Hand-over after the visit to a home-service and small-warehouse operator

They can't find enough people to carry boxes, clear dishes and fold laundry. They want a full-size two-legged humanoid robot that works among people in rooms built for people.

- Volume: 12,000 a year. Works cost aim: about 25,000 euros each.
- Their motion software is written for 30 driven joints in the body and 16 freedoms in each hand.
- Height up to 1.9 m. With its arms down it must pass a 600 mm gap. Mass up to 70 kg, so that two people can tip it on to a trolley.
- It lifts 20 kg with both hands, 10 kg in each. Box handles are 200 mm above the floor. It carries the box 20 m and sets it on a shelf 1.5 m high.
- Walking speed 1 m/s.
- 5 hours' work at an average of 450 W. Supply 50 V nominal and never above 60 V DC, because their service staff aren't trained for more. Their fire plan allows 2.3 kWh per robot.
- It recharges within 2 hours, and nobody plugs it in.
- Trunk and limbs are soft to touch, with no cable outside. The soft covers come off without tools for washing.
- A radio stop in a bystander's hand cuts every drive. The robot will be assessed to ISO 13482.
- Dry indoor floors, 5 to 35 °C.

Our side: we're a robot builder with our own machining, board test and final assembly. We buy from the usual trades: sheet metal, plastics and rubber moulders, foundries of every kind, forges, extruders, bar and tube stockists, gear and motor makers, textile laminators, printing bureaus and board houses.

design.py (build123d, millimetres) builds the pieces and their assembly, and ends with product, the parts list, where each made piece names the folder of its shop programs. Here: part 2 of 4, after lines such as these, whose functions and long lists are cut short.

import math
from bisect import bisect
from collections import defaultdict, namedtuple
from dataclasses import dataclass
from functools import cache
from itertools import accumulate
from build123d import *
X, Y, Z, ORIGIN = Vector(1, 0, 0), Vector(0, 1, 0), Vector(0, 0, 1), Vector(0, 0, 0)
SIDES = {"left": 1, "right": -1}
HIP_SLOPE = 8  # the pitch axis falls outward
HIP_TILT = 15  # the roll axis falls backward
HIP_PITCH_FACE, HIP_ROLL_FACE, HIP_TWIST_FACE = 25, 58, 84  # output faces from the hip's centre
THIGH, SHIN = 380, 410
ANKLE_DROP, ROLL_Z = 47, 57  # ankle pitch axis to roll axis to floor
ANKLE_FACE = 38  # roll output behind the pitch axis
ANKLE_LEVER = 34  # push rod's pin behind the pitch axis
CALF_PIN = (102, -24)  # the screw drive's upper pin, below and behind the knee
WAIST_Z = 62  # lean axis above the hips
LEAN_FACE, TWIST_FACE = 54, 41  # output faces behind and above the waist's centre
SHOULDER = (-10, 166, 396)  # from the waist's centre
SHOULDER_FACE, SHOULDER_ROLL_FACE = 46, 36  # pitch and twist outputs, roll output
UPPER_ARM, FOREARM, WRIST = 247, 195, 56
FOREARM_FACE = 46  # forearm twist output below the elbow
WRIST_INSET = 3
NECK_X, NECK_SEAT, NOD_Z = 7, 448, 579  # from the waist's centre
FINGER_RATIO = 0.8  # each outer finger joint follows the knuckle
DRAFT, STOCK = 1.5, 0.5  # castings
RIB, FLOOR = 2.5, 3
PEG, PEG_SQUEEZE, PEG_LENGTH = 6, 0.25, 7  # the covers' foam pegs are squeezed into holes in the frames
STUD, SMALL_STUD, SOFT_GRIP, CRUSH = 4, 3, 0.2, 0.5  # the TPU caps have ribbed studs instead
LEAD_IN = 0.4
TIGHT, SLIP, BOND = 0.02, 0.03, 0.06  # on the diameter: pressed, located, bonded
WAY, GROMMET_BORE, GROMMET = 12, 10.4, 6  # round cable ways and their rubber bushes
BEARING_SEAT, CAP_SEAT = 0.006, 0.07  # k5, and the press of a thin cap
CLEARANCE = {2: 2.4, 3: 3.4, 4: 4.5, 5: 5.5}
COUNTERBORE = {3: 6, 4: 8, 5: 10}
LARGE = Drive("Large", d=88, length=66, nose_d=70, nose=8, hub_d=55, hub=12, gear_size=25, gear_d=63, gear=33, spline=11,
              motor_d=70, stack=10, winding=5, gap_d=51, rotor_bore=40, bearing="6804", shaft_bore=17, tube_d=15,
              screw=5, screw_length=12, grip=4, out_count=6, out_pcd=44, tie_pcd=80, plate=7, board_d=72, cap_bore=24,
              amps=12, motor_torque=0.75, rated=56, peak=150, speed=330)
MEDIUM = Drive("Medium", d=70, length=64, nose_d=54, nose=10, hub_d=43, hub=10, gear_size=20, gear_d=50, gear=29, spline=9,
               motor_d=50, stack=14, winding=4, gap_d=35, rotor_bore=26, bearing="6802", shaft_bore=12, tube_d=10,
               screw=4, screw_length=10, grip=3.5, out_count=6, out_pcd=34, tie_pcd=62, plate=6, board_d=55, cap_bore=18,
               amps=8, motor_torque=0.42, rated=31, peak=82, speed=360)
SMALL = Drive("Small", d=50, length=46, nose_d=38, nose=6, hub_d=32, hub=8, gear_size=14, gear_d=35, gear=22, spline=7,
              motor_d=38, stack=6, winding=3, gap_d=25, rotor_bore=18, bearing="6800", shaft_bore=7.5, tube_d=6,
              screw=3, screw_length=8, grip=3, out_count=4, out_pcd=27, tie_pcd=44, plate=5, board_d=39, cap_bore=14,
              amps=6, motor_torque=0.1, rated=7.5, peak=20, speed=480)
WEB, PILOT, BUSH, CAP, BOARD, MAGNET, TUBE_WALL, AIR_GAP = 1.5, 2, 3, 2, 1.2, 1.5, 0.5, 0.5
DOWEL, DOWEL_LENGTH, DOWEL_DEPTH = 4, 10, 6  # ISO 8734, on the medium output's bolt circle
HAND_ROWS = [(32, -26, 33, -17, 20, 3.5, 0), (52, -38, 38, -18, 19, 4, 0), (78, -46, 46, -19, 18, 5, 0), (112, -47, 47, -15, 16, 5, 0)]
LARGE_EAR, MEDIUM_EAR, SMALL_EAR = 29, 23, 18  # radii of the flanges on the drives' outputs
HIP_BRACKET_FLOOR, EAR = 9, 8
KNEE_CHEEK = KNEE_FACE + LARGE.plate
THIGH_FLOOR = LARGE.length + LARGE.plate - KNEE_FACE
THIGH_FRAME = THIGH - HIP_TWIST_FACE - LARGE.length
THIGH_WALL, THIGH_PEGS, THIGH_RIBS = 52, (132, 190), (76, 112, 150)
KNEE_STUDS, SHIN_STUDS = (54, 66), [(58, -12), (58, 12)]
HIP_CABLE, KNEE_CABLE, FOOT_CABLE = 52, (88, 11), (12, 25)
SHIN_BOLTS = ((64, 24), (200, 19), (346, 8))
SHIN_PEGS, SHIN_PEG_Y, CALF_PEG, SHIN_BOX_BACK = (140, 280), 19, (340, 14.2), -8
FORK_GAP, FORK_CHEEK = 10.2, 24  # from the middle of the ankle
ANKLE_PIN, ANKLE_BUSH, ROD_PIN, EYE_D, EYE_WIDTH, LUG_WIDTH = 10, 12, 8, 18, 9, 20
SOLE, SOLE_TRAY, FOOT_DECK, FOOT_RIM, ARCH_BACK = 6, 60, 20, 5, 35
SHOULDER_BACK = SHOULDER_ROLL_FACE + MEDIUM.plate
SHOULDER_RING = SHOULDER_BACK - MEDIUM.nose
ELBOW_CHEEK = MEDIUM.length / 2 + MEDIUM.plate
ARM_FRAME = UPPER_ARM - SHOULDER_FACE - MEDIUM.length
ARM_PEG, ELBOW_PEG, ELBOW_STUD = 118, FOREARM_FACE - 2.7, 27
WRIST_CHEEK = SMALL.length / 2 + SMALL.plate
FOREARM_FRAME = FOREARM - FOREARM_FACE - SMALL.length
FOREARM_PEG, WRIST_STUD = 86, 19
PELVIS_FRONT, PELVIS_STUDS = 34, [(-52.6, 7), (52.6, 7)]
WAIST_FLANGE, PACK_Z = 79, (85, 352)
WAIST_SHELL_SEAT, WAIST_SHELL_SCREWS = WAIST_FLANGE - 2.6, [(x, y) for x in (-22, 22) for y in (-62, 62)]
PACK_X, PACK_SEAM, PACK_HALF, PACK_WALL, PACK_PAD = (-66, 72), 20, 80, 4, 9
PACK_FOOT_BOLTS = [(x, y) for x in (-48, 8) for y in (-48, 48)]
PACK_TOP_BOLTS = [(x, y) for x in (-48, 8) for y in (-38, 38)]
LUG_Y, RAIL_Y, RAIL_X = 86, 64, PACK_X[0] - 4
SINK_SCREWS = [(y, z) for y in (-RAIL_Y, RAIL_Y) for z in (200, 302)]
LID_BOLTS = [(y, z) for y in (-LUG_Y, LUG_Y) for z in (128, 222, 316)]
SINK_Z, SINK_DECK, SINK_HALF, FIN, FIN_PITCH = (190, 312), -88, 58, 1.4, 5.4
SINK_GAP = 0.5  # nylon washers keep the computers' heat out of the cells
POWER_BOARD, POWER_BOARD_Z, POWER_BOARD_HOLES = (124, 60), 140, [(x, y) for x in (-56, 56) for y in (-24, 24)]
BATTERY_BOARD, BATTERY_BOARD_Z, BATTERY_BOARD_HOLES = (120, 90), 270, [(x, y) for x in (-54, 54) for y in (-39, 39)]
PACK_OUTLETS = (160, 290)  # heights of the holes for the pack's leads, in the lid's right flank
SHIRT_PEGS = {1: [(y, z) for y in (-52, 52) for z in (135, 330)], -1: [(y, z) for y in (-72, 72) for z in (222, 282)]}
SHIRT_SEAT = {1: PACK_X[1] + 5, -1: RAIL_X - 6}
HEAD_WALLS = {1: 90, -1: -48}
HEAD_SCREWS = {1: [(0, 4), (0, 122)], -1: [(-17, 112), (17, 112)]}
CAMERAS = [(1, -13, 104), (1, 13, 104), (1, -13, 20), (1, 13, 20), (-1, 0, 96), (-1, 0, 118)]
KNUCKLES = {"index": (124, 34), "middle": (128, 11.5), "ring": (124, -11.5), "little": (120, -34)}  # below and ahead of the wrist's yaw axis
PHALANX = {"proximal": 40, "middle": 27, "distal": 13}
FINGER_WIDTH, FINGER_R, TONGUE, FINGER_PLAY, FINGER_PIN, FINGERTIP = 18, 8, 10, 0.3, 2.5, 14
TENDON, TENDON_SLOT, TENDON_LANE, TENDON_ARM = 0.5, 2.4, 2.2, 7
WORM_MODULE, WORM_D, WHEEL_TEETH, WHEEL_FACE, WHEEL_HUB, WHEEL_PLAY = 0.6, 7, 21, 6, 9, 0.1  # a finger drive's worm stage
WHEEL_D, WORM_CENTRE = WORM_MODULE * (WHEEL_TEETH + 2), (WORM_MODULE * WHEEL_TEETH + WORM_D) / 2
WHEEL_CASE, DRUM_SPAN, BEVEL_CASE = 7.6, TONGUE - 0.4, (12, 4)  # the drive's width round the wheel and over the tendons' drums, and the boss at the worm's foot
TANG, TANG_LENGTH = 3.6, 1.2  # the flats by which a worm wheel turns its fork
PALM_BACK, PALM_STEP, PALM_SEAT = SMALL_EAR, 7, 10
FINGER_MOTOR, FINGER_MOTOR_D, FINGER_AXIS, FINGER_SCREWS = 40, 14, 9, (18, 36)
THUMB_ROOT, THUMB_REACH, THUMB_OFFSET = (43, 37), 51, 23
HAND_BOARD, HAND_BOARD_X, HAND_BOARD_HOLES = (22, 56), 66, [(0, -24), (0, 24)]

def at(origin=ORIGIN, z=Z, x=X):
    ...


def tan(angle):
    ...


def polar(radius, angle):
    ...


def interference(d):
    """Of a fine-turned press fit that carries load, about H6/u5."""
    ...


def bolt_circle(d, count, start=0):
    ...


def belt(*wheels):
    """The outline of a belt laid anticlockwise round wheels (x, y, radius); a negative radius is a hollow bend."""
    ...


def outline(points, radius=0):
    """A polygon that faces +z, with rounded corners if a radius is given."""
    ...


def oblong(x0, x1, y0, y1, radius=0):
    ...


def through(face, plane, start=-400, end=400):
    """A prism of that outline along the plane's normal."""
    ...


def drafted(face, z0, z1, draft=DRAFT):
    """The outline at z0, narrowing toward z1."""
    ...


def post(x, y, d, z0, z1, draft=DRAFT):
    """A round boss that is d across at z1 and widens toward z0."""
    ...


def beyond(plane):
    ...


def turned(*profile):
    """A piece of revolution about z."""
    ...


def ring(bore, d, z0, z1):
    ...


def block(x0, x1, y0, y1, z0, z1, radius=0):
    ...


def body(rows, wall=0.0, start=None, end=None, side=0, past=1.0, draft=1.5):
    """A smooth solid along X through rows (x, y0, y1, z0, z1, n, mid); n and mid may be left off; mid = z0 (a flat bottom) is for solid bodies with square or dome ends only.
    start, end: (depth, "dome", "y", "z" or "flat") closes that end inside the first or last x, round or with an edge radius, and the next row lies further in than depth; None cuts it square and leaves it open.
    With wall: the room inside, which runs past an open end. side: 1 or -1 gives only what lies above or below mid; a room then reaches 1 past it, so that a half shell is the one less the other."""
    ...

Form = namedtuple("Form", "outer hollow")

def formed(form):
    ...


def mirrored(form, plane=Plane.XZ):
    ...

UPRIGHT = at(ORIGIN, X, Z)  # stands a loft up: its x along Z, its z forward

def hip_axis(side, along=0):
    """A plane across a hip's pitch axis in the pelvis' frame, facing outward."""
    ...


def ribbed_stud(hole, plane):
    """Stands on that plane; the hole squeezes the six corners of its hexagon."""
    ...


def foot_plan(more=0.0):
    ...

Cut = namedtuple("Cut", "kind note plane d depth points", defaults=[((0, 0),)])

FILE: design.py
def machined(form, cuts):
    with BuildPart() as piece:
        add(formed(form))
        for cut in cuts:
            if cut.kind in ("seat", "counterbore"):
                with BuildSketch(cut.plane):
                    with Locations(*cut.points):
                        Circle(cut.d / 2)
                extrude(amount=cut.depth, mode=Mode.SUBTRACT)
            elif cut.kind == "face":
                with BuildSketch(cut.plane):
                    add(oblong(*(v for pair in zip(*cut.points) for v in pair)))
                extrude(amount=cut.depth, mode=Mode.SUBTRACT)
            elif cut.kind == "slot":
                a, b = map(Vector, cut.points)
                with BuildSketch(cut.plane.offset(1)):
                    SlotCenterPoint((a + b) / 2, b, cut.d)
                extrude(amount=-cut.depth - 1, mode=Mode.SUBTRACT)
            else:
                mouth = LEAD_IN * (cut.kind == "bore")
                tool = turned((0, 1), (cut.d + 2 * mouth, 1), (cut.d + 2 * mouth, 0), (cut.d, -LEAD_IN), (cut.d, -cut.depth), (0, -cut.depth))
                with Locations(*[cut.plane.location * Pos(point) for point in cut.points]):
                    add(tool, mode=Mode.SUBTRACT)
    return piece.part


# Where a drive meets a frame: on its "output", by its "rear" or by a "ring" round its nose. The plane faces the drive.
# On a dowelled output a pin takes the torque that the grip of the screws doesn't hold.
Mount = namedtuple("Mount", "kind size plane thickness dowelled", defaults=[False])


def mount_cuts(mount, reach=None, margin=12):
    """The seat, the pilot bore and the bolt circle. With a reach the seat is a pocket, else the whole flange is faced."""
    kind, size, plane, thickness, dowelled = mount
    d = size.nose_d + 1 if kind == "output" else size.d + 1
    flange = d / 2 + margin
    cuts = [Cut("seat", "drive seat", plane, d, reach) if reach else Cut("face", "drive flange", plane, 0, 6, ((-flange, -flange), (flange, flange))),
            Cut("bore", "pilot bore", plane, size.nose_d if kind == "ring" else size.pilot, thickness + 2)]
    if kind != "output":
        return [*cuts, Cut("tap", "tie bolt threads", plane, size.screw, thickness + 4, bolt_circle(size.tie_pcd, 4, 45))]
    if dowelled:
        cuts.append(Cut("ream", "dowel hole", plane, DOWEL + SLIP, thickness + 2, ((0, size.out_pcd / 2),)))
    heads, screws = at(plane.origin - plane.z_dir * size.grip, -plane.z_dir, plane.x_dir), output_screws(size)
    return [*cuts, Cut("drill", "output screw holes", plane, CLEARANCE[size.screw], thickness + 2, screws),
            Cut("counterbore", "output screw heads", heads, COUNTERBORE[size.screw], thickness - size.grip + 8, screws)]


def output_screws(size):
    return bolt_circle(size.out_pcd, size.out_count, 0 if size.out_count == 6 else 45)


def side_view(line, far):
    """All between a polyline (x, z) and the height far."""
    return through(outline([(-500, line[0][1]), *line, (500, line[-1][1]), (500, far), (-500, far)]), Plane.XZ)


def ear(mount, radius=None, low=0.0):
    """The upright flange of a mount, with draft and stock: round for an output, square for a drive's rear."""
    _, size, plane, thickness, _ = mount
    across = Z.cross(plane.z_dir).normalized()
    frame = at(plane.origin, plane.z_dir, across)
    drop = (plane.origin.Z - low) / frame.y_dir.Z + 8
    corner = size.screw + 1
    half = radius or size.tie + corner
    top = [(0, 0, radius)] if radius else [(size.tie, size.tie, corner), (-size.tie, size.tie, corner)]
    foot = half + (drop + (0 if radius else size.tie)) * tan(DRAFT) - 1
    rise = drop + half
    wedge = outline([(half + 1, STOCK), (-drop - 2, STOCK + rise * tan(1)), (-drop - 2, -thickness - drop * tan(1)), (half + 1, -thickness + half * tan(1))])
    with BuildPart() as flange:
        add(through(belt(*top, (-foot, -drop, 1), (foot, -drop, 1)), frame, -20, 20))
        add(through(wedge, at(plane.origin, across, frame.y_dir)), mode=Mode.INTERSECT)
        add(beyond(at((0, 0, low))), mode=Mode.INTERSECT)
    return flange.part


def tray(plan, top, under=((0, 0),), pockets=(), extras=(), low=0.0):
    """A casting on that plan, between two polylines (x, z), cored from above to a floor."""
    height = max(z for _, z in top) + 1
    with BuildPart() as outer:
        add(drafted(plan, low, height))
        add(side_view(top, -9), mode=Mode.INTERSECT)
        floor = side_view([(x, z + FLOOR) for x, z in under], 200)
        for pocket in pockets:
            add(drafted(pocket, height, 0) & floor, mode=Mode.SUBTRACT)
        for extra in extras:
            add(extra)
    return Form(outer.part, side_view(under, -9) if len(under) > 1 else None)


def bays(stations, back, front, wall, radius=4):
    """Pockets between cross ribs, inside walls that follow back(x) and front(x)."""
    return [outline([(a + RIB / 2, back(a) + wall), (b - RIB / 2, back(b) + wall), (b - RIB / 2, front(b) - wall), (a + RIB / 2, front(a) - wall)], radius)
            for a, b in zip(stations, stations[1:])]


def slope(x0, y0, x1, y1):
    return lambda x: y0 + (y1 - y0) * (x - x0) / (x1 - x0)


def peg_holes(x, half, z, d=PEG, depth=8):
    return [Cut("jig", "holes for the covers' pegs", at((x, way * half, z), Y * way), d, depth) for way in (1, -1)]


def gusset(x0, x1, y, z0, z1, thickness=3.5):
    """A rib along x that rises from z0 to z1."""
    return drafted(oblong(x0, x1, y - thickness / 2, y + thickness / 2), 0, max(z0, z1) + 1, 1) & side_view([(x0, z0), (x1, z1)], -9)


BACK = at(ORIGIN, -Z)  # a frame's outer face

# ---------------------------------------------------------------- leg
HIP_BRACKET = {"pitch": Mount("output", LARGE, at((0, 0, HIP_BRACKET_FLOOR)), HIP_BRACKET_FLOOR),
               "roll": Mount("output", LARGE, at((HIP_ROLL_FACE, 0, HIP_PITCH_FACE + HIP_BRACKET_FLOOR), X, Y), EAR)}
HIP_BRACKET_CUTS = [*mount_cuts(HIP_BRACKET["pitch"], 2), *mount_cuts(HIP_BRACKET["roll"]),
                    Cut("drill", "holes for the cap's studs", BACK, STUD, HIP_BRACKET_FLOOR + 1, bolt_circle(68, 3, 180)),
                    Cut("slot", "cable way", BACK, 8, HIP_BRACKET_FLOOR + 1, ((36, 0), (46, 0))),
                    Cut("slot", "cable groove", BACK, 8, 20, ((46, 0), (HIP_ROLL_FACE - 6, 0)))]


@cache
def hip_bracket_form():
    return tray(belt((0, 0, 42), (50, -26, 4), (50, 26, 4)), [(0, HIP_BRACKET_FLOOR + STOCK)], extras=[ear(HIP_BRACKET["roll"], LARGE_EAR)])


def make_hip_bracket():
    return machined(hip_bracket_form(), HIP_BRACKET_CUTS)


_DOWN = Vector(*polar(1, -HIP_TILT)).rotate(Axis.X, 90)
HIP_YOKE = {"roll": Mount("ring", LARGE, BACK, LARGE.plate),
            "twist": Mount("output", LARGE, at(Z * (HIP_ROLL_FACE + LARGE.nose) + _DOWN * HIP_TWIST_FACE, _DOWN, Y), EAR)}
HIP_YOKE_CUTS = [Cut("face", "ring seat", BACK, 0, 2, ((-50, -50), (80, 50))), *mount_cuts(HIP_YOKE["roll"])[1:], *mount_cuts(HIP_YOKE["twist"]),
                 Cut("drill", "cable way", BACK, WAY, LARGE.plate + 1, ((HIP_CABLE, 0),))]
HIP_ROLL_IN_COVER = Plane(Rot(0, 180 - HIP_TILT, 0) * Pos(0, 0, HIP_ROLL_FACE) * Rot(0, 0, 180))


@cache
def hip_yoke_form():
    twist = HIP_YOKE["twist"]
    form = tray(belt((0, 0, 46), (64, -27, 4), (64, 27, 4)), [(0, LARGE.plate)], low=-STOCK,
                extras=[ear(twist, LARGE_EAR, -STOCK), *[gusset(42, 68, y, LARGE.plate - 1, 26) for y in (-27, 27)]])
    return Form(form.outer, beyond(twist.plane.offset(STOCK - 0.1)))


def make_hip_yoke():
    return machined(hip_yoke_form(), HIP_YOKE_CUTS)


thigh_half = slope(80, 24, THIGH_FRAME, 33)
THIGH_MOUNTS = {"knee": Mount("rear", LARGE, at((0, 0, LARGE.plate)), LARGE.plate),
                "twist": Mount("rear", LARGE, at((THIGH_FRAME, 0, THIGH_FLOOR), X, Y), LARGE.plate)}
THIGH_CUTS = [*mount_cuts(THIGH_MOUNTS["knee"], 2), *mount_cuts(THIGH_MOUNTS["twist"]),
              Cut("drill", "cable way", BACK, WAY, FLOOR + 1, ((KNEE_CABLE[0], -KNEE_CABLE[1]),)),
              *[Cut("jig", "holes for the caps' studs", plane, STUD, 6, [(x, 0) for x in KNEE_STUDS]) for plane in (BACK, at((0, 0, 2 * THIGH_FLOOR)))],
              *[cut for x in THIGH_PEGS for cut in peg_holes(x, thigh_half(x), THIGH_FLOOR)]]


@cache
def thigh_frame_form():
    end = THIGH_FRAME - 5
    plan = belt((0, 0, 45), (72, -54.5, -30), (end, 2 - thigh_half(end), 3), (end, thigh_half(end) - 2, 3), (72, 54.5, -30))
    pockets = bays((*THIGH_RIBS, THIGH_FRAME - 4), lambda x: -thigh_half(x), thigh_half, RIB + 0.5)
    tower = drafted(oblong(KNEE_STUDS[0] - 5.5, KNEE_STUDS[1] + 5.5, -5, 5, 4), 0, 2 * THIGH_FLOOR, 1)
    return tray(plan, [(46, LARGE.plate + STOCK), (104, THIGH_WALL)], pockets=[*pockets, *[oblong(50, 72, y, y + 14, 3) for y in (-21, 7)]], extras=[ear(THIGH_MOUNTS["twist"]), tower])


def make_thigh_frame():
    return machined(thigh_frame_form(), THIGH_CUTS)


shin_front = slope(100, 37, SHIN - 50, 19)
SHIN_MOUNT = Mount("output", LARGE, at((0, 0, LARGE.plate)), LARGE.plate)
SHIN_UNDER = [(90, -STOCK), (SHIN - 50, KNEE_CHEEK - FORK_CHEEK)]


@cache
def shin_half_form(way):
    """Two halves close to a box in front of the screw drive; way 1 is on the knee's output, -1 on its support bearing."""
    pin_x, pin_y = CALF_PIN
    plan = belt((0, 0, 36), (52, -42, -24), (122, -18, 20), (SHIN, 0, 11), (SHIN - 50, 9, 10), (100, 17, 20))
    fork = KNEE_CHEEK - FORK_GAP + STOCK
    top = [(47, LARGE.plate + STOCK), (54, KNEE_CHEEK + STOCK), (SHIN - 56, KNEE_CHEEK + STOCK), (SHIN - 50, fork)]
    box_back = [(40, 11), (176, 11), (258, SHIN_BOX_BACK), (SHIN - 45, SHIN_BOX_BACK)]
    pockets = [*bays((74, 126, 188), lambda x: 11, lambda x: min(shin_front(x), 36), RIB + 1.2), *bays((214, 258), slope(176, 11, 258, SHIN_BOX_BACK + 1), shin_front, RIB + 1.2),
               *bays((258, 336), lambda x: SHIN_BOX_BACK, shin_front, RIB + 1.2)]
    form = tray(plan, top, SHIN_UNDER, pockets, low=-STOCK)
    with BuildPart() as outer:
        add(form.outer)
        flange = side_view([(x, z + LARGE.plate - STOCK) for x, z in SHIN_UNDER], 200)
        add(drafted(outline([*box_back, (SHIN - 45, -70), (40, -70)], 4), KNEE_CHEEK + 2, 0) & flange, mode=Mode.SUBTRACT)
        add(post(pin_x, pin_y, 18, 1, KNEE_CHEEK - EYE_WIDTH / 2 + STOCK))
    form = Form(outer.part, form.hollow)
    return form if way > 0 else mirrored(form)


def shin_cuts(way):
    pin, bolts, joint = (CALF_PIN[0], way * CALF_PIN[1]), [(x, way * y) for x, y in SHIN_BOLTS], at((0, 0, KNEE_CHEEK))
    eye, fork = at((0, 0, KNEE_CHEEK - EYE_WIDTH / 2 - 0.1)), at((SHIN, 0, KNEE_CHEEK - FORK_GAP))
    cuts = [Cut("face", "joint face", joint, 0, 2, ((45, -45), (SHIN - 45, 45))), *mount_cuts(SHIN_MOUNT)[1:4 if way > 0 else 2],
            Cut("seat", "knee cheek", SHIN_MOUNT.plane, 92, 2), Cut("seat", "fork cheek", fork, 98, 2), Cut("seat", "face for the eye", eye, 21, 2, (pin,)),
            Cut("ream", "upper pin", eye, ROD_PIN - TIGHT, KNEE_CHEEK, (pin,)), Cut("ream", "ankle pin", fork, ANKLE_PIN - TIGHT, FORK_CHEEK - FORK_GAP + 1),
            Cut("face", "seat of the caps", BACK, 0, 2, ((-45, -45), (110, 45))), Cut("jig", "holes for the cap's studs", BACK, STUD, 4.4, SHIN_STUDS)]
    pegs = [(x, SHIN_PEG_Y, shin_front(x)) for x in SHIN_PEGS] if way > 0 else [(*CALF_PEG, -SHIN_BOX_BACK)]
    cuts += [Cut("jig", "holes for the covers' pegs", at((x, y, KNEE_CHEEK - aside), Y), PEG, 8) for x, aside, y in pegs]
    if way < 0:
        return [*cuts, Cut("tap", "threads of the joint", joint, 4, 12, bolts)]
    return [*cuts, Cut("drill", "bolts of the joint", joint, CLEARANCE[4], 14, bolts), Cut("slot", "cable way", BACK, 8, LARGE.plate + 1, ((34, 0), (66, 0))),
            Cut("counterbore", "their heads", at((0, 0, KNEE_CHEEK - 12), -Z), COUNTERBORE[4], KNEE_CHEEK - 11, [(x, -y) for x, y in bolts])]


def make_shin_drive_half():
    return machined(shin_half_form(1), shin_cuts(1))


def make_shin_bearing_half():
    return machined(shin_half_form(-1), shin_cuts(-1))


_STUB_END, _STUB_SEAT, _STUB_FIT = 1 + LARGE.bearing_width, LARGE.shaft_d + BEARING_SEAT, LARGE.pilot + interference(LARGE.pilot)
KNEE_STUB_PROFILE = [(15, -4.5, 1), (_STUB_FIT, -4.5, LEAD_IN), (_STUB_FIT, 0), (23.5, 0), (23.5, 1), (_STUB_SEAT, 1), (_STUB_SEAT, _STUB_END, LEAD_IN), (15, _STUB_END, 1)]


def make_knee_stub():
    """Pressed into the thigh frame, it carries the support bearing and passes the cable."""
    return turned(*KNEE_STUB_PROFILE)


YOKE_PLATE = 10
YOKE_PIVOT = ANKLE_FACE + YOKE_PLATE
ANKLE_MOUNT = Mount("output", MEDIUM, at((0, 0, YOKE_PLATE), Z, Y), YOKE_PLATE)
_LUG = [at((ANKLE_DROP, way * LUG_WIDTH / 2, YOKE_PIVOT), Y * way, Z) for way in (1, -1)]
ANKLE_YOKE_CUTS = [*mount_cuts(ANKLE_MOUNT, 9), *[Cut("seat", "side of the lug", plane, 64, 5) for plane in _LUG],
                   Cut("ream", "seat of the bush", _LUG[0], ANKLE_BUSH, LUG_WIDTH + 1),
                   Cut("ream", "push rod pin", _LUG[0].offset(4), ROD_PIN - TIGHT, LUG_WIDTH + 9, ((-ANKLE_LEVER, 0),)),
                   Cut("slot", "clevis", at((ANKLE_DROP + 12, 0, 0), X, Z), EYE_WIDTH + 0.2, 21.3, ((-6, 0), (YOKE_PIVOT - 16, 0)))]


@cache
def ankle_yoke_form():
    """A steel forging: the flange on the roll output, and a lug that reaches forward over the drive to the pitch axis."""
    lug = belt((ANKLE_DROP, YOKE_PIVOT, 9.8), (ANKLE_DROP - 15.5, YOKE_PLATE + 9.5, -4), (28, YOKE_PLATE + 1, 4), (23.6, -3, 1), (ANKLE_DROP + 11.2, -3, 1))
    with BuildPart() as outer:
        add(through(lug, Plane.XZ))
        add(drafted(oblong(0, 80, -LUG_WIDTH / 2 - 4.2, LUG_WIDTH / 2 + 4.2), 0, 64, 3.2), mode=Mode.INTERSECT)
        add(drafted(belt((0, 0, MEDIUM_EAR + 1.5), (30, -10, 9), (30, 10, 9)), 0, YOKE_PLATE + 1, 5))
    return Form(outer.part, side_view([(30, 0), (ANKLE_DROP + 5, 4)], -9))


def make_ankle_yoke():
    return machined(ankle_yoke_form(), ANKLE_YOKE_CUTS)


FOOT_FACE = MEDIUM.length - ANKLE_FACE
FOOT_MOUNT = Mount("rear", MEDIUM, at((FOOT_FACE, 0, ROLL_Z), -X, Y), MEDIUM.plate)
FOOT_CUTS = [*mount_cuts(FOOT_MOUNT, 4), Cut("drill", "way for the coil's leads", at((0, 0, FOOT_DECK)), WAY, FLOOR + 1, (FOOT_CABLE,))]


@cache
def foot_frame_form():
    """A ribbed deck, open below for the charging coil and the load cells."""
    with BuildPart() as outer:
        add(drafted(foot_plan(), SOLE, FOOT_DECK))
        add(ear(FOOT_MOUNT, low=FOOT_DECK - 1))
        wings = outline([(-42, FOOT_DECK - 1), (42, FOOT_DECK - 1), (26, FOOT_DECK + 22), (-26, FOOT_DECK + 22)])  # lead the ankle's moment into the rims
        add(through(wings, Plane.YZ) & drafted(oblong(FOOT_FACE - 1.5, FOOT_FACE + MEDIUM.plate + STOCK, -50, 50), FOOT_DECK - 1, ROLL_Z, 1))
    with BuildPart() as hollow:
        add(drafted(foot_plan(-FOOT_RIM), SOLE - 1, FOOT_DECK - FLOOR))
        for x, half in ((-30, 1.5), (FOOT_FACE + 3, 2.7), (130, 1.5)):
            add(drafted(oblong(x - half, x + half, -60, 60), FOOT_DECK, 0), mode=Mode.SUBTRACT)
        add(drafted(oblong(-40, 140, 10, 27), SOLE - 1, FOOT_DECK - 2 * FLOOR))
    return Form(outer.part, hollow.part)


def make_foot_frame():
    return machined(foot_frame_form(), FOOT_CUTS)


# ---------------------------------------------------------------- arm
SHOULDER_BRACKET = {"roll": Mount("output", MEDIUM, at((0, 0, MEDIUM.plate), Z, Y), MEDIUM.plate, dowelled=True),
                    "pitch": Mount("output", MEDIUM, at((SHOULDER_FACE, 0, SHOULDER_BACK), X, Y), 5.5, dowelled=True)}
SHOULDER_BRACKET_CUTS = [*mount_cuts(SHOULDER_BRACKET["roll"], 2), *mount_cuts(SHOULDER_BRACKET["pitch"], margin=18),
                         Cut("slot", "cable way", BACK, 7, MEDIUM.plate + 1, ((28, 0), (36, 0)))]


@cache
def shoulder_bracket_form():
    return tray(belt((0, 0, MEDIUM_EAR + 1), (41, -21, 3), (41, 21, 3)), [(0, MEDIUM.plate + STOCK)], extras=[ear(SHOULDER_BRACKET["pitch"], MEDIUM_EAR)])


def make_shoulder_bracket():
    return machined(shoulder_bracket_form(), SHOULDER_BRACKET_CUTS)


SHOULDER_YOKE = {"roll": Mount("ring", MEDIUM, at((0, 0, MEDIUM.plate)), MEDIUM.plate),
                 "twist": Mount("output", MEDIUM, at((SHOULDER_FACE, 0, SHOULDER_RING), X, Y), 6)}
SHOULDER_YOKE_CUTS = [*mount_cuts(SHOULDER_YOKE["roll"])[1:], Cut("seat", "ring seat", SHOULDER_YOKE["roll"].plane, 76, 2), *mount_cuts(SHOULDER_YOKE["twist"])]


@cache
def shoulder_yoke_form():
    return tray(belt((0, 0, 36), (41, -20, 3), (41, 20, 3)), [(0, MEDIUM.plate + STOCK)], extras=[ear(SHOULDER_YOKE["twist"], MEDIUM_EAR)])


def make_shoulder_yoke():
    return machined(shoulder_yoke_form(), SHOULDER_YOKE_CUTS)


arm_half = slope(80, 18, ARM_FRAME, 27)
ARM_UNDER = [(36, 0), (62, 10)]
ARM_MOUNTS = {"elbow": Mount("rear", MEDIUM, at((0, 0, MEDIUM.plate)), MEDIUM.plate),
              "twist": Mount("rear", MEDIUM, at((ARM_FRAME, 0, ELBOW_CHEEK), X, Y), MEDIUM.plate)}
ELBOW_STUD_HOLES = Cut("drill", "holes for the cap's studs", BACK, STUD, MEDIUM.plate + 1, ((0, -ELBOW_STUD), (0, ELBOW_STUD)))
ARM_CUTS = [*mount_cuts(ARM_MOUNTS["elbow"], 2), *mount_cuts(ARM_MOUNTS["twist"]), ELBOW_STUD_HOLES, *peg_holes(ARM_PEG, arm_half(ARM_PEG), ELBOW_CHEEK),
            Cut("slot", "cable way", BACK, 8, 16, ((44, 0), (58, 0)))]


@cache
def upper_arm_frame_form():
    end = ARM_FRAME - 5
    plan = belt((0, 0, 35), (62, -47, -30), (end, 2.5 - arm_half(end), 3), (end, arm_half(end) - 2.5, 3), (62, 47, -30))
    half = lambda x: max(arm_half(x), 17)
    return tray(plan, [(36, MEDIUM.plate + STOCK), (46, 14), (84, 28), (110, 46)], ARM_UNDER, bays((44, 84, ARM_FRAME - 4), lambda x: -half(x), half, RIB + 1), [ear(ARM_MOUNTS["twist"])])


def make_upper_arm_frame():
    return machined(upper_arm_frame_form(), ARM_CUTS)


ELBOW_BRACKET = {"elbow": Mount("output", MEDIUM, at((0, 0, MEDIUM.plate), Z, Y), MEDIUM.plate),
                 "twist": Mount("output", SMALL, at((FOREARM_FACE, 0, ELBOW_CHEEK), X, Y), 5.5)}
ELBOW_BRACKET_CUTS = [*mount_cuts(ELBOW_BRACKET["elbow"], 2), *mount_cuts(ELBOW_BRACKET["twist"], margin=22), ELBOW_STUD_HOLES, *peg_holes(ELBOW_PEG, SMALL_EAR, ELBOW_CHEEK, SMALL_STUD, 6),
                      Cut("slot", "cable way", BACK, 7, MEDIUM.plate + 1, ((28, 0), (36, 0)))]


@cache
def elbow_bracket_form():
    return tray(belt((0, 0, 34), (41, -16, 3), (41, 16, 3)), [(0, MEDIUM.plate + STOCK)], extras=[ear(ELBOW_BRACKET["twist"], SMALL_EAR)])


def make_elbow_bracket():
    return machined(elbow_bracket_form(), ELBOW_BRACKET_CUTS)


forearm_half = slope(45, 14, FOREARM_FRAME, 19)
FOREARM_MOUNTS = {"wrist": Mount("rear", SMALL, at((0, 0, SMALL.plate)), SMALL.plate),
                  "twist": Mount("rear", SMALL, at((FOREARM_FRAME, 0, WRIST_CHEEK), X, Y), SMALL.plate)}
WRIST_STUD_HOLES = Cut("drill", "holes for the cap's studs", BACK, SMALL_STUD, SMALL.plate + 1, ((0, -WRIST_STUD), (0, WRIST_STUD)))
FOREARM_CUTS = [*mount_cuts(FOREARM_MOUNTS["wrist"], 2), *mount_cuts(FOREARM_MOUNTS["twist"]), WRIST_STUD_HOLES, *peg_holes(FOREARM_PEG, forearm_half(FOREARM_PEG), WRIST_CHEEK),
                Cut("slot", "cable way", BACK, 7, 12, ((8, 0), (38, 0)))]


@cache
def forearm_frame_form():
    end = FOREARM_FRAME - 4
    plan = belt((0, 0, 25), (42, -34, -20), (end, 1.5 - forearm_half(end), 2), (end, forearm_half(end) - 1.5, 2), (42, 34, -20))
    return tray(plan, [(26, SMALL.plate + STOCK), (34, 16), (76, 36)], [(21, 0), (44, 7)], bays((32, 64, FOREARM_FRAME - 3), lambda x: -forearm_half(x), forearm_half, RIB + 0.5, 3),
                [ear(FOREARM_MOUNTS["twist"])])


def make_forearm_frame():
    return machined(forearm_frame_form(), FOREARM_CUTS)


def wrist_mounts(side):
    return {"pitch": Mount("output", SMALL, at((0, 0, SMALL.plate)), SMALL.plate),
            "yaw": Mount("rear", SMALL, at((WRIST, -side * SMALL.length / 2, WRIST_CHEEK + WRIST_INSET), Y * side), SMALL.plate)}


def wrist_yoke_cuts(side):
    return [*mount_cuts(wrist_mounts(side)["pitch"], 2), *mount_cuts(wrist_mounts(side)["yaw"], 4), WRIST_STUD_HOLES,
            Cut("slot", "cable groove", BACK, 4, 2.5, ((6, 0), (24, 0))), Cut("drill", "cable way", BACK, 6, SMALL.plate + 1, ((27, 0),))]


@cache
def wrist_yoke_form(side):
    plan = belt((0, 0, 24), (38, -25, 2), (72, -25, 2), (36, 8, 12))
    form = tray(plan, [(0, SMALL.plate + STOCK)], extras=[ear(wrist_mounts(1)["yaw"])])
    return form if side > 0 else mirrored(form)


def make_left_wrist_yoke():
    return machined(wrist_yoke_form(1), wrist_yoke_cuts(1))


def make_right_wrist_yoke():
    return machined(wrist_yoke_form(-1), wrist_yoke_cuts(-1))


# ---------------------------------------------------------------- pelvis and waist
PELVIS_BACK = LEAN_FACE + LARGE.nose
PELVIS_CASTING = at((-PELVIS_BACK, 0, 0), X, Y)  # where the casting lies in the pelvis
PELVIS_MOUNTS = {"lean": Mount("ring", LARGE, at((0, WAIST_Z, 0), -Z), LARGE.plate),
                 **{name: Mount("rear", LARGE, Plane(PELVIS_CASTING.location.inverse() * hip_axis(side, HIP_PITCH_FACE - LARGE.length).location), LARGE.plate) for name, side in SIDES.items()}}
IMU_SCREWS, PELVIS_CABLE = [(-12, -8), (12, -8)], 7
PELVIS_CUTS = [Cut("face", "ring seat", BACK, 0, 2, ((-50, -112), (50, 36))), *mount_cuts(PELVIS_MOUNTS["lean"])[1:], *mount_cuts(PELVIS_MOUNTS["left"]), *mount_cuts(PELVIS_MOUNTS["right"]),
               Cut("tap", "threads for the inertial unit", BACK, 3, LARGE.plate + 1, [(x, -y) for x, y in IMU_SCREWS]),
               Cut("drill", "cable way", BACK, WAY, LARGE.plate + 1, ((0, -PELVIS_CABLE),)), Cut("jig", "holes for the cover's studs", at((0, 0, PELVIS_BACK + PELVIS_FRONT)), SMALL_STUD, 6, PELVIS_STUDS)]


@cache
def pelvis_frame_form():
    """A channel whose walls carry the hip pitch drives, and above it the ring of the lean drive."""
    face = PELVIS_MOUNTS["left"].plane.origin
    wall = lambda y: face.X + (y - face.Y) * tan(HIP_SLOPE)
    depth, stock = PELVIS_BACK + PELVIS_FRONT, 2.2
    plan = outline([(-wall(41) - stock, 41), (-wall(-28) - stock, -28), (-36, -28), (-22, -17), (22, -17), (36, -28), (wall(-28) + stock, -28), (wall(41) + stock, 41)], 3)
    room = outline([(7 - wall(60), 60), (7 - wall(-23), -23), (-37, -23), (-23, -12.5), (23, -12.5), (37, -23), (wall(-23) - 7, -23), (wall(60) - 7, 60)], 2.5)
    under = [(-64, 24), (-46, 17), (-34, -STOCK), (34, -STOCK), (46, 17), (64, 24)]
    with BuildPart() as outer:
        add(drafted(plan, -STOCK, depth + 1, 1))
        add(through(outline([(-40, -9), (60, -9), (60, depth - 24), (35, depth), (-21, depth), (-40, depth - 18)]), Plane.YZ), mode=Mode.INTERSECT)
        add(drafted(room, depth + 1, 0, 1) & side_view([(x * 0.94, z + LARGE.plate + STOCK) for x, z in under], 200), mode=Mode.SUBTRACT)
        add(side_view([(-42, depth + 2), (-34, depth - 11), (34, depth - 11), (42, depth + 2)], 200), mode=Mode.SUBTRACT)
        add(post(0, WAIST_Z, 91, depth + 1, LARGE.plate), mode=Mode.SUBTRACT)  # room for the spine to lean
        add(post(0, WAIST_Z, 92, -STOCK, LARGE.plate))
    return Form(outer.part, side_view(under, -9) - through(Face(Wire.make_circle(46.3, at((0, WAIST_Z)))), Plane.XY))


def make_pelvis_frame():
    return machined(pelvis_frame_form(), PELVIS_CUTS)


SPINE_DROP = LARGE.length + LARGE.plate - TWIST_FACE
SPINE = {"twist": Mount("rear", LARGE, at((0, 0, LARGE.plate)), LARGE.plate), "lean": Mount("output", LARGE, at((LEAN_FACE, 0, SPINE_DROP), X, Y), EAR)}
SPINE_CUTS = [*mount_cuts(SPINE["twist"], 7), *mount_cuts(SPINE["lean"]), Cut("plunge", "cable groove", BACK, 10, 19, ((LEAN_FACE - 7, 0),))]


@cache
def spine_form():
    plan = belt((0, 0, 44.4), (48, -24.5, 4), (48, 24.5, 4))
    return tray(plan, [(24, LARGE.plate + STOCK), (38, LARGE.plate + 6)], extras=[ear(SPINE["lean"], LARGE_EAR)])


def make_spine():
    return machined(spine_form(), SPINE_CUTS)


WAIST_MOUNT = Mount("output", LARGE, at((0, 0, TWIST_FACE), -Z), LARGE.plate)
_FLANGE, WAIST_WAY = at((0, 0, PACK_Z[0])), at((-40.8, 0, 69), -X, Y)
WAIST_PLATE_CUTS = [*mount_cuts(WAIST_MOUNT), Cut("face", "seat of the pack", _FLANGE, 0, 2, ((-62, -72), (48, 72))),
                    Cut("drill", "bolts of the pack", _FLANGE, CLEARANCE[5], 7, PACK_FOOT_BOLTS), Cut("tap", "screws of the waist shell", _FLANGE, 3, 7, WAIST_SHELL_SCREWS),
                    Cut("jig", "cable way", WAIST_WAY.offset(3), WAY, 20)]


@cache
def waist_plate_form():
    """A cone from the twist drive's output up to a flange under the pack; in the torso's frame."""
    top = PACK_Z[0] + STOCK
    with BuildPart() as outer:
        add(drafted(belt((-48, -48, 9), (-22, -62, 7), (22, -62, 7), (0, 0, 44), (22, 62, 7), (-22, 62, 7), (-48, 48, 9)), top, WAIST_FLANGE))
        add(turned((0, TWIST_FACE - STOCK), (62, TWIST_FACE - STOCK), (66, 58), (84, WAIST_FLANGE + 1), (0, WAIST_FLANGE + 1)))
    return Form(outer.part, turned((0, TWIST_FACE + LARGE.plate), (55, TWIST_FACE + LARGE.plate), (57, 59), (78, top + 1), (0, top + 1)))


def make_waist_plate():
    return machined(waist_plate_form(), WAIST_PLATE_CUTS)


# ---------------------------------------------------------------- torso
PACK = at(ORIGIN, X, Y)  # the pack's castings lie with x across the torso, y up it and z forward


def pack_plan(less=0.0):
    return oblong(less - PACK_HALF, PACK_HALF - less, PACK_Z[0] + 3 + less, PACK_Z[1] - 3 - less, 12 - less)


_POWER_BOSSES = [(x, POWER_BOARD_Z + y) for x, y in POWER_BOARD_HOLES]
_SEAM, _CASE_BACK = at((0, 0, PACK_SEAM)), at((0, 0, PACK_X[0]), -Z, -X)
_FOOT, _TOP = at((0, PACK_Z[0], 0), -Y, Z), at((0, PACK_Z[1], 0), Y, Z)
BATTERY_CASE_CUTS = [Cut("face", "seam", _SEAM, 0, 2, ((-95, PACK_Z[0] - 5), (95, PACK_Z[1] + 5))), Cut("tap", "lid screws", _SEAM, 4, 10, LID_BOLTS),
                     *[cut for plane, bolts in ((_FOOT, PACK_FOOT_BOLTS), (_TOP, PACK_TOP_BOLTS))
                       for cut in (Cut("face", "mounting pad", plane, 0, 5, ((-70, -82), (24, 82))), Cut("tap", "its threads", plane, 5, PACK_PAD + 4, bolts))],
                     Cut("seat", "gate boss", _CASE_BACK, 32, 7, [(0, sum(PACK_Z) / 2)]),
                     Cut("tap", "heat sink", _CASE_BACK.offset(4 - SINK_GAP), 3, 9.5, SINK_SCREWS), Cut("tap", "power board", _CASE_BACK.offset(5), 3, 11, _POWER_BOSSES)]


@cache
def battery_case_form():
    """The structural tray: the waist bolts to its foot and the shoulder frame to its top."""
    rim = PACK_SEAM + STOCK
    with BuildPart() as outer:
        add(drafted(oblong(-PACK_HALF, PACK_HALF, PACK_Z[0] - 2, PACK_Z[1] + 2, 10), rim, PACK_X[0], 1))
        for x in (-RAIL_Y, RAIL_Y):
            add(drafted(oblong(x - 3.3, x + 3.3, *SINK_Z, 2), PACK_X[0] + 1, RAIL_X + SINK_GAP))
        for x, y in LID_BOLTS:
            add(drafted(oblong(x - 8, x + 8, y - 5, y + 5, 4), rim, PACK_SEAM - 8))
        for x, y in _POWER_BOSSES:
            add(post(x, y, 7, PACK_X[0] + 1, PACK_X[0] - 5))
        add(post(0, sum(PACK_Z) / 2, 26, PACK_X[0] + 1, PACK_X[0] - 6))
    room = oblong(PACK_WALL - PACK_HALF, PACK_HALF - PACK_WALL, PACK_Z[0] + PACK_PAD, PACK_Z[1] - PACK_PAD, 5)
    return Form(outer.part, drafted(room, rim + 1, PACK_X[0] + PACK_WALL, 1))


def make_battery_case():
    return machined(battery_case_form(), BATTERY_CASE_CUTS)


_LID_SEAM, _LID_FRONT = at((0, 0, PACK_SEAM), -Z, -X), at((0, 0, SHIRT_SEAT[1]))
_BOARD_BOSSES = [(x, BATTERY_BOARD_Z + y) for x, y in BATTERY_BOARD_HOLES]
BATTERY_BOARD_X = PACK_X[1] - 12
BATTERY_LID_CUTS = [Cut("face", "seam", _LID_SEAM, 0, 2, ((-95, PACK_Z[0]), (95, PACK_Z[1]))), Cut("drill", "lid screws", _LID_SEAM, CLEARANCE[4], 5, LID_BOLTS),
                    Cut("jig tap", "battery board", at((0, 0, BATTERY_BOARD_X), -Z, -X), 3, 6, _BOARD_BOSSES), Cut("jig", "holes for the shirt's pegs", _LID_FRONT, PEG, 5.2, SHIRT_PEGS[1]),
                    Cut("plunge", "ways for the pack's leads", at((-PACK_HALF, 0, BATTERY_BOARD_X), -X, Y), WAY, 18, [(z, 0) for z in PACK_OUTLETS])]

@cache
def battery_lid_form():
    """Its front has bevelled flanks and a blister over the contactor and the fuse."""
    rim, front = PACK_SEAM - STOCK, PACK_X[1]
    blister = lambda less: belt((-26, 116, 8 - less), (26, 116, 8 - less), (0, 168, 28 - less))
    flanks = lambda less: side_view([(less - 84, front - 16 - less), (less / 2 - 64, front - less), (64 - less / 2, front - less), (84 - less, front - 16 - less)], 0)
    with BuildPart() as outer:
        add(drafted(pack_plan(), rim, front + 1) & flanks(0))
        add(drafted(blister(0), front - 1, front + 11, 12))
        for x, y in LID_BOLTS:
            add(drafted(oblong(x - 8, x + 8, y - 5, y + 5, 4), rim, PACK_SEAM + 4))
        for x, y in SHIRT_PEGS[1]:
            add(post(x, y, 10, front - 1, SHIRT_SEAT[1]))
    with BuildPart() as hollow:
        add(drafted(pack_plan(RIB), rim - 1, front) & flanks(RIB))
        add(drafted(blister(RIB - 0.5), front - RIB - 1, front + 11 - RIB, 12))
        for x, y in _BOARD_BOSSES:
            add(post(x, y, 7, front, BATTERY_BOARD_X), mode=Mode.SUBTRACT)
    return Form(outer.part, hollow.part)


def make_battery_lid():
    return machined(battery_lid_form(), BATTERY_LID_CUTS)


SHOULDER_SEAT = SHOULDER[1] - SHOULDER_FACE - MEDIUM.length
SHOULDER_WEBS, NECK_CABLE, ARM_CABLE = [(-27.5, 422), (17, 420)], 408, 34
SHOULDER_WAYS = [at((-30, y, z), -X, Y) for y, z in ((0, NECK_CABLE), (ARM_CABLE, SHOULDER[2]), (-ARM_CABLE, SHOULDER[2]))]
_BASE = at((0, 0, PACK_Z[1]), -Z)
SHOULDER_FRAME = {"neck": Mount("rear", SMALL, at((NECK_X, 0, NECK_SEAT)), SMALL.plate),
                  **{name: Mount("rear", MEDIUM, at((SHOULDER[0], side * SHOULDER_SEAT, SHOULDER[2]), Y * side), MEDIUM.plate) for name, side in SIDES.items()}}
SHOULDER_FRAME_CUTS = [Cut("face", "base", _BASE, 0, 2, ((-65, -62), (65, 62))), Cut("drill", "bolts to the pack", _BASE, CLEARANCE[5], 6, PACK_TOP_BOLTS),
                       *[cut for mount in SHOULDER_FRAME.values() for cut in mount_cuts(mount)],
                       *[Cut("jig", "cable way", plane, WAY, 8 if plane.origin.Y else 22) for plane in SHOULDER_WAYS]]


@cache
def shoulder_frame_form():
    """In the torso's frame: two flanges for the shoulders, boxed by two webs, and a hollow tower for the neck."""
    low = PACK_Z[1] - STOCK
    tower = lambda half: oblong(NECK_X - half, NECK_X + half, -half, half, 6)
    with BuildPart() as outer:
        add(drafted(oblong(-58, 60, 1 - SHOULDER_SEAT, SHOULDER_SEAT - 1, 12), low, PACK_Z[1] + 5))
        add(drafted(tower(22.5), low, NECK_SEAT + STOCK, 1))
        for name in SIDES:
            add(ear(SHOULDER_FRAME[name], low=low))
        for x, top in SHOULDER_WEBS:
            add(drafted(oblong(x - 2.8, x + 2.8, -53, 53), low, top, 1))
    return Form(outer.part, drafted(tower(19.5), low - 1, NECK_SEAT - SMALL.plate, 1))


def make_shoulder_frame():
    return machined(shoulder_frame_form(), SHOULDER_FRAME_CUTS)


# ---------------------------------------------------------------- neck and head
NECK = NOD_Z - NECK_SEAT - SMALL.length
NECK_BRACKET = {"nod": Mount("rear", SMALL, at((0, 0, SMALL.plate)), SMALL.plate), "turn": Mount("output", SMALL, at((NECK, 0, WRIST_CHEEK), X, Y), 5)}
NECK_BRACKET_CUTS = [*mount_cuts(NECK_BRACKET["nod"], 2), *mount_cuts(NECK_BRACKET["turn"]), Cut("slot", "cable way", BACK, 8, 8, ((30, 0), (44, 0)))]


@cache
def neck_bracket_form():
    return tray(belt((0, 0, 25), (NECK - 4, -16, 2), (NECK - 4, 16, 2)), [(26, SMALL.plate + STOCK), (50, 12)], pockets=[oblong(28, NECK - 5, -14.5, 14.5, 3)],
                extras=[ear(NECK_BRACKET["turn"], SMALL_EAR)])


def make_neck_bracket():
    return machined(neck_bracket_form(), NECK_BRACKET_CUTS)


HEAD_MOUNT = Mount("output", SMALL, at((0, 0, SMALL.plate)), SMALL.plate)
HEAD_WALL, HEAD_CABLE, HEAD_FAN = 4, (16, 44), (50, 38)
_WALLS = {side: at((x, 0, WRIST_CHEEK), X * side, Z * -side) for side, x in HEAD_WALLS.items()}
HEAD_CARRIER_CUTS = [*mount_cuts(HEAD_MOUNT, 2), Cut("drill", "cable way", at((*HEAD_CABLE, 0), -Z), WAY, FLOOR + 1), Cut("bore", "inlet of the fan", at((*HEAD_FAN, 0), -Z), 27, FLOOR + 1),
                     *[Cut("face", "wall for the cameras", plane, 0, 4, ((-32, -12), (32, 136))) for plane in _WALLS.values()],
                     Cut("drill", "screws of the visor", _WALLS[1], CLEARANCE[3], 6, HEAD_SCREWS[1]), Cut("tap", "screws of the rear shell", _WALLS[-1], 3, 6, HEAD_SCREWS[-1]),
                     *[Cut("drill", "ways for the leads", _WALLS[side], 6, 6, [(y, z) for way, y, z in [*CAMERAS, (1, 0, 62)] if way == side]) for side in _WALLS]]


@cache
def head_carrier_form():
    front, back = HEAD_WALLS[1], HEAD_WALLS[-1]
    plan = belt((0, 0, 20), (front - 4, 0, 3), (front - 4, 126, 3), (back + 4, 126, 3), (back + 4, 88, 3))
    walls = [drafted(oblong(front - HEAD_WALL - 0.5, front + 1.5, -5, 131, 1.5), 0, 2 * WRIST_CHEEK - 2, 1), drafted(oblong(back - 1.5, back + HEAD_WALL + 0.5, 84, 131, 1.5), 0, 2 * WRIST_CHEEK - 2, 1)]
    pockets = [outline([(26, 0), (80, 4), (80, 58), (4, 58), (4, 28)], 4), oblong(4, 80, 62, 124, 4), outline([(0, 28), (0, 124), (-39, 124), (-39, 90), (-18, 28)], 4)]
    return tray(plan, [(0, SMALL.plate + STOCK)], pockets=pockets, extras=walls)


def make_head_carrier():
    return machined(head_carrier_form(), HEAD_CARRIER_CUTS)


# ================================================================ hand
# The palm lies with x toward the fingers, y toward the left hand's thumb and z toward the palm's face.
FINGER_Z = PALM_SEAT + FINGER_AXIS


def palm_mount(side):
    return Mount("output", SMALL, at((0, side * SMALL.length / 2, PALM_BACK), Y * -side), 6)


def finger_drive_seats(side):
    """Each drive's output axis is its y, and its motor lies toward -x."""
    return {**{name: at((x, side * y, FINGER_Z)) for name, (x, y) in KNUCKLES.items()}, "thumb": at((THUMB_ROOT[0], side * THUMB_ROOT[1], FINGER_Z), Z, Y * side)}


def palm_cuts(side):
    seat = at((0, 0, PALM_SEAT))
    screws = [tuple(plane.from_local_coords((-x, 0)))[:2] for plane in finger_drive_seats(side).values() for x in FINGER_SCREWS]
    return [*mount_cuts(palm_mount(side), 3), Cut("drill", "screws of the finger drives", seat, CLEARANCE[2], FLOOR + 1, screws),
            Cut("tap", "hand board", seat.offset(2), 2, FLOOR + 3, [(HAND_BOARD_X + x, y) for x, y in HAND_BOARD_HOLES]),
            Cut("drill", "studs of the glove", seat, STUD, FLOOR + 1, GLOVE_STUDS)]


GLOVE_STUDS = [(92, -23), (92, 23)]


@cache
def palm_form(side):
    knuckles = [(KNUCKLES["little"][0] - 14, -37, 3), (KNUCKLES["ring"][0] - 12, -18, 3), (KNUCKLES["middle"][0] - 12, 11.5, 3), (KNUCKLES["index"][0] - 12, 36.5, 3)]
    plan = belt((33, -16, 4), (78, -37, 4), *knuckles, (78, 36.5, 4), (56, 32, -4), (31, 26, 2))
    bosses = [post(HAND_BOARD_X + x, y, 5, 0, PALM_SEAT + 2) for x, y in HAND_BOARD_HOLES]
    arm = drafted(oblong(8, 34.5, SMALL.length / 2 + 0.6, SMALL.length / 2 + 5.6, 1), 0, 28, 1)
    heel = drafted(oblong(29.5, 34, -18, 26, 1.5), 0, 24, 1)
    ribs = [drafted(oblong(80, 108, -1.5, 1.5, 1), 0, 20, 1)]
    return tray(plan, [(0, PALM_SEAT)], [(19, 0), (28, PALM_STEP)], extras=[ear(palm_mount(1), SMALL_EAR), arm, heel, *ribs, *bosses]) if side > 0 else mirrored(palm_form(1))


def make_left_palm_frame():
    return machined(palm_form(1), palm_cuts(1))


def make_right_palm_frame():
    return machined(palm_form(-1), palm_cuts(-1))


@cache
def glove_form(side, face):
    """The soft back (face -1) and palm (face 1) of a hand, about the hand's middle plane."""
    thumb = block(THUMB_ROOT[0] - 20, THUMB_ROOT[0] + 11.5, 24, 70, -40, 40)
    with BuildPart() as hollow:
        add(body(HAND_ROWS, 1.8, side=face))
        add(thumb)
        add(through(outline([(30, -15.5), (43, -34), (30, -34)]), Plane.XY))  # room for the wrist yoke
        if face > 0:  # the palm camera's window
            add(post(HAND_BOARD_X, 0, 9, 0, 30))
        else:
            for x, y in GLOVE_STUDS:
                add(post(x, y, 6, -30, PALM_STEP - PALM_BACK), mode=Mode.SUBTRACT)
                add(ribbed_stud(STUD, at((x, y, PALM_STEP - PALM_BACK))), mode=Mode.SUBTRACT)
    form = Form(body(HAND_ROWS, side=face), hollow.part)
    return form if side > 0 else mirrored(form)


def make_left_hand_back():
    return formed(glove_form(1, -1))


def make_right_hand_back():
    return formed(glove_form(-1, -1))


def make_left_palm_pad():
    return formed(glove_form(1, 1))


def make_right_palm_pad():
    return formed(glove_form(-1, 1))


@cache
def phalanx_form(name):
    """A finger link along x, parted through its pins: a keyed fork at its root, a slotted tongue or a spigot at its tip, and lanes for the tendons."""
    length, r, half, gap = PHALANX[name], FINGER_R, FINGER_WIDTH / 2, TONGUE / 2 + FINGER_PLAY
    shoulder, tip = (length, 4) if name == "distal" else (length - r - 0.6, TONGUE / 2)
    key, floor = TANG / 2 + 0.05, gap + TANG_LENGTH
    side = [(r + 0.6, gap), (key, gap), (key, floor), (-key, floor), (-key, gap), (-r - 1, gap), (-r - 1, half), (shoulder, half), (shoulder, tip), (length + r + 1, tip)]
    if name != "distal":
        side += [(length + r + 1, TENDON_SLOT / 2), (shoulder + 1, TENDON_SLOT / 2)]
    with BuildPart() as link:
        add(drafted(outline([*side, *[(x, -y) for x, y in side[::-1]]]), 0, r + 1))
        with BuildSketch(Plane.XZ):
            SlotCenterPoint((length / 2, 0), (0, 0), 2 * r)
        extrude(amount=half + 1, both=True, mode=Mode.INTERSECT)
        with BuildSketch(Plane.YZ):
            RectangleRounded(FINGER_WIDTH + 0.4, 2 * r + 0.4, 3.2)
        extrude(amount=2 * length + r, both=True, mode=Mode.INTERSECT)
        if name == "distal":
            add(side_view([(length - 0.3, r + 1), (length - 0.1, 2.5)], 20), mode=Mode.SUBTRACT)
        mirror(about=Plane.XY)
    if name == "distal":
        return Form(link.part, None)
    lanes = [(r + 3, 1.2), (r - 1, 1.2), (r - 1, gap - 0.2), (shoulder - 2, gap - 0.2), (shoulder - 2, TENDON_SLOT / 2 + 0.7), (shoulder + 2, TENDON_SLOT / 2 + 0.7)]
    return Form(link.part, drafted(outline([*lanes, *[(x, -y) for x, y in lanes[::-1]]]), r + 1, 2.5 - r, 2))


def phalanx_cuts(name):
    side = at((0, FINGER_WIDTH / 2, 0), Y)
    cuts = [Cut("jig ream", "pin, pressed", side, FINGER_PIN - TIGHT, FINGER_WIDTH + 1)]
    if name != "distal":
        cuts += [Cut("jig ream", "pin, running", side.offset((TONGUE - FINGER_WIDTH) / 2), FINGER_PIN + SLIP, TONGUE + 1, ((PHALANX[name], 0),))]
    return cuts


def make_proximal_link():
    return machined(phalanx_form("proximal"), phalanx_cuts("proximal"))


def make_middle_link():
    return machined(phalanx_form("middle"), phalanx_cuts("middle"))


def make_distal_link():
    return machined(phalanx_form("distal"), phalanx_cuts("distal"))


@cache
def fingertip_form():
    """Lies with z along the finger; its socket takes the distal link's spigot and the tactile sensor."""
    rows = [(0, -9, 9, -8, 9, 3), (5, -8.8, 8.8, -7.5, 9, 2.8), (FINGERTIP + 1, -8, 8, -6, 8, 2.5)]
    lead_way = drafted(oblong(2.2, 4, -12, 12), -1, 0.8)
    return Form(UPRIGHT * body(rows, end=(8, "dome"), draft=0), drafted(oblong(-2.6, 4.2, -4.2, 4.2), -1, FINGER_R + 0.3, 0.5) + lead_way)


def make_fingertip():
    return formed(fingertip_form())


@cache
def finger_pad_form():
    with BuildPart() as pad:
        add(drafted(oblong(FINGER_R + 2.5, PHALANX["proximal"] - FINGER_R - 2.5, -6, 6, 2.5), 0, 1.8, 20))
    return Form(pad.part, None)


def make_finger_pad():
    return formed(finger_pad_form())


THUMB_AXIS = FLOOR + FINGER_AXIS + THUMB_OFFSET
THUMB_BASE_CUTS = [Cut("jig ream", "pin, pressed", at((-FINGER_WIDTH / 2 - 0.5, 0, THUMB_AXIS), -X, Y), FINGER_PIN - TIGHT, FINGER_WIDTH + 2),
                   Cut("jig", "screws of the drive", BACK, CLEARANCE[2], FLOOR + 1, [(THUMB_REACH - x, 0) for x in FINGER_SCREWS])]


@cache
def thumb_base_form():
    """A channel round the thumb's drive, with a fork that reaches across to the opposition axis."""
    gap, channel = TONGUE / 2 + FINGER_PLAY, FINGER_MOTOR_D / 2 + 0.5
    keyway = drafted(oblong(-gap - TANG_LENGTH - 0.2, gap + TANG_LENGTH + 0.2, -TANG / 2 - 0.22, TANG / 2 + 0.22), THUMB_AXIS + 8, THUMB_AXIS - WHEEL_HUB / 2 - 0.5, 0.8)
    cheek = through(belt((0, THUMB_AXIS, 7), (-7.5, -3, 1), (7.5, -3, 1)), Plane.YZ) - keyway
    cheeks = [cheek & drafted(oblong(way * (gap - 0.4), way * (gap + 4.4), -12, 12), 0, THUMB_AXIS + 8, 1) for way in (1, -1)]
    return tray(oblong(-9.5, THUMB_REACH - FINGER_R - 1, -10, 10, 4), [(0, 18)], pockets=[oblong(gap + 4.6, 60, -channel, channel, 1.5), oblong(0.5 - gap, gap - 0.5, -7, 7, 1.5)], extras=cheeks)


def make_thumb_base():
    return machined(thumb_base_form(), THUMB_BASE_CUTS)


def make_finger_motor():
    """A 14 mm brushless motor with planetary stages. A bevel pair turns the worm, which stands upright behind the wheel; each flank has a drum for a tendon"""
    with BuildPart() as case:
        with BuildSketch(Plane.XZ):
            Circle(FINGER_R)
            Rectangle(WORM_CENTRE, FINGER_MOTOR_D - 1, align=(Align.MAX, Align.CENTER))
        extrude(amount=WHEEL_CASE / 2, both=True)
        fillet(case.edges().filter_by(GeomType.CIRCLE), 0.4)
        with BuildSketch(Plane.XZ):
            Circle(TENDON_ARM * FINGER_RATIO - TENDON / 2)
        extrude(amount=DRUM_SPAN / 2, both=True)
        for d, height in ((DRUM_SPAN, FINGER_AXIS + FINGER_MOTOR_D / 2), BEVEL_CASE):
            with BuildSketch(at((-WORM_CENTRE, 0, -FINGER_AXIS))):
                Circle(d / 2)
            extrude(amount=height)
        with BuildSketch(Plane.YZ.offset(-10)):
            Circle(FINGER_MOTOR_D / 2)
            Rectangle(7, FINGER_AXIS, align=(Align.CENTER, Align.MAX))
        extrude(amount=10 - FINGER_MOTOR)
        for d, half in ((WHEEL_D + 2 * WHEEL_PLAY, WHEEL_FACE / 2 + WHEEL_PLAY), (WHEEL_HUB + WHEEL_PLAY, DRUM_SPAN)):
            with BuildSketch(Plane.XZ):
                Circle(d / 2)
            extrude(amount=half, both=True, mode=Mode.SUBTRACT)
        with Locations(*[at((-x, 0, -FINGER_AXIS), -Z).location for x in FINGER_SCREWS]):
            Hole(1, 4)
    return case.part


def make_finger_worm_wheel():
    """Its hub runs in both flanks of the case and ends in the tangs; the teeth are drawn as their tip circle"""
    shoulder = TONGUE / 2 + 0.1
    with BuildPart() as wheel:
        for d, half in ((WHEEL_D, WHEEL_FACE / 2), (WHEEL_HUB, shoulder + TANG_LENGTH)):
            with BuildSketch(Plane.XZ):
                Circle(d / 2)
                Circle((FINGER_PIN + SLIP) / 2, mode=Mode.SUBTRACT)
            extrude(amount=half, both=True)
        with GridLocations(TANG + 4, 2 * shoulder + 4, 2, 2):
            Box(4, 4, WHEEL_HUB, mode=Mode.SUBTRACT)
    return wheel.part


@cache
def tendon_sheave_form():
    return Form(ring(FINGER_PIN + 0.2, 2 * TENDON_ARM - TENDON, 0, TENDON_SLOT - 0.3), None)


def make_tendon_sheave():
    return formed(tendon_sheave_form())


def make_hand_board():
    return board(*HAND_BOARD, HAND_BOARD_HOLES, 2.2, BOARD)


# ================================================================ the rotary drives
def housing_profile(size):
    front, hub = -size.gear, size.pilot + 4
    top = front + size.bearing_width
    return [(size.pilot, top, LEAD_IN), (hub, top), (hub, front + WEB), (size.spigot_d + TIGHT, front + WEB, LEAD_IN), (size.spigot_d + TIGHT, front),
            (size.d, front, LEAD_IN), (size.d, -size.length, LEAD_IN), (size.board_d, -size.length, LEAD_IN), (size.board_d, size.board_z),
            (size.motor_d + BOND, size.board_z), (size.motor_d + BOND, size.stack_z), (size.motor_d - 3, size.stack_z), (size.motor_d - 3, front - WEB),
            (size.pilot - 3, front - WEB), (size.pilot - 3, front), (size.pilot, front)]


def make_housing(size):
    """Holds the stator, the rear bearing and the board; its spigot centres it in the circular spline."""
    with BuildPart() as housing:
        add(turned(*housing_profile(size)))
        with PolarLocations(size.tie_pcd / 2, 4, 45):
            Hole(size.tie_hole / 2, 2 * size.length)
    return housing.part


def cap_profile(size):
    back, d = -size.length, size.board_d + CAP_SEAT
    return [(size.cap_bore, back + CAP, LEAD_IN), (size.board_d - 2.4, back + CAP), (size.board_d - 2.4, size.board_z - BOARD), (d - 0.4, size.board_z - BOARD),
            (d - 0.4, back + 4.5), (d, back + 3.5), (d, back), (size.pilot - SLIP, back), (size.pilot - SLIP, back - PILOT, LEAD_IN), (size.cap_bore, back - PILOT, LEAD_IN)]


def make_end_cap(size):
    """Its rim clamps the board, and its pilot centres the drive on a frame."""
    return turned(*cap_profile(size))


def shaft_profile(size):
    d, seat, end = size.shaft_d + BEARING_SEAT, size.rotor_bore - SLIP, size.board_z + 2
    return [(size.shaft_bore, -BUSH), (d, -BUSH, LEAD_IN), (d, -size.gear), (size.shaft_d + 2.6, -size.gear), (size.shaft_d + 2.6, size.stack_z + 1.5),
            (size.rotor_bore + 2, size.stack_z + 1.5), (size.rotor_bore + 2, size.stack_z), (seat, size.stack_z), (seat, end, LEAD_IN), (size.rotor_bore - 4, end),
            (size.rotor_bore - 4, size.stack_z - 1), (size.shaft_bore, size.stack_z - 1)]


def make_rotor_shaft(size):
    return turned(*shaft_profile(size))


def bush_profile(size):
    bore, seat = size.tube_d + BOND, size.pilot + interference(size.pilot)
    return [(bore, PILOT, LEAD_IN), (size.pilot - SLIP, PILOT, LEAD_IN), (size.pilot - SLIP, 0), (seat, -0.2), (seat, -BUSH, LEAD_IN),
            (size.pilot - 4, -BUSH), (size.pilot - 4, 0.6 - BUSH), (bore, 0.6 - BUSH)]


def make_pilot_bush(size):
    """Pressed into the output, it holds the front bearing and the wire tube and centres the next frame."""
    return turned(*bush_profile(size))


def tube_ends(size):
    return size.board_z + 1, PILOT - LEAD_IN


def make_wire_tube(size):
    return ring(size.tube_d - 2 * TUBE_WALL, size.tube_d, *tube_ends(size))
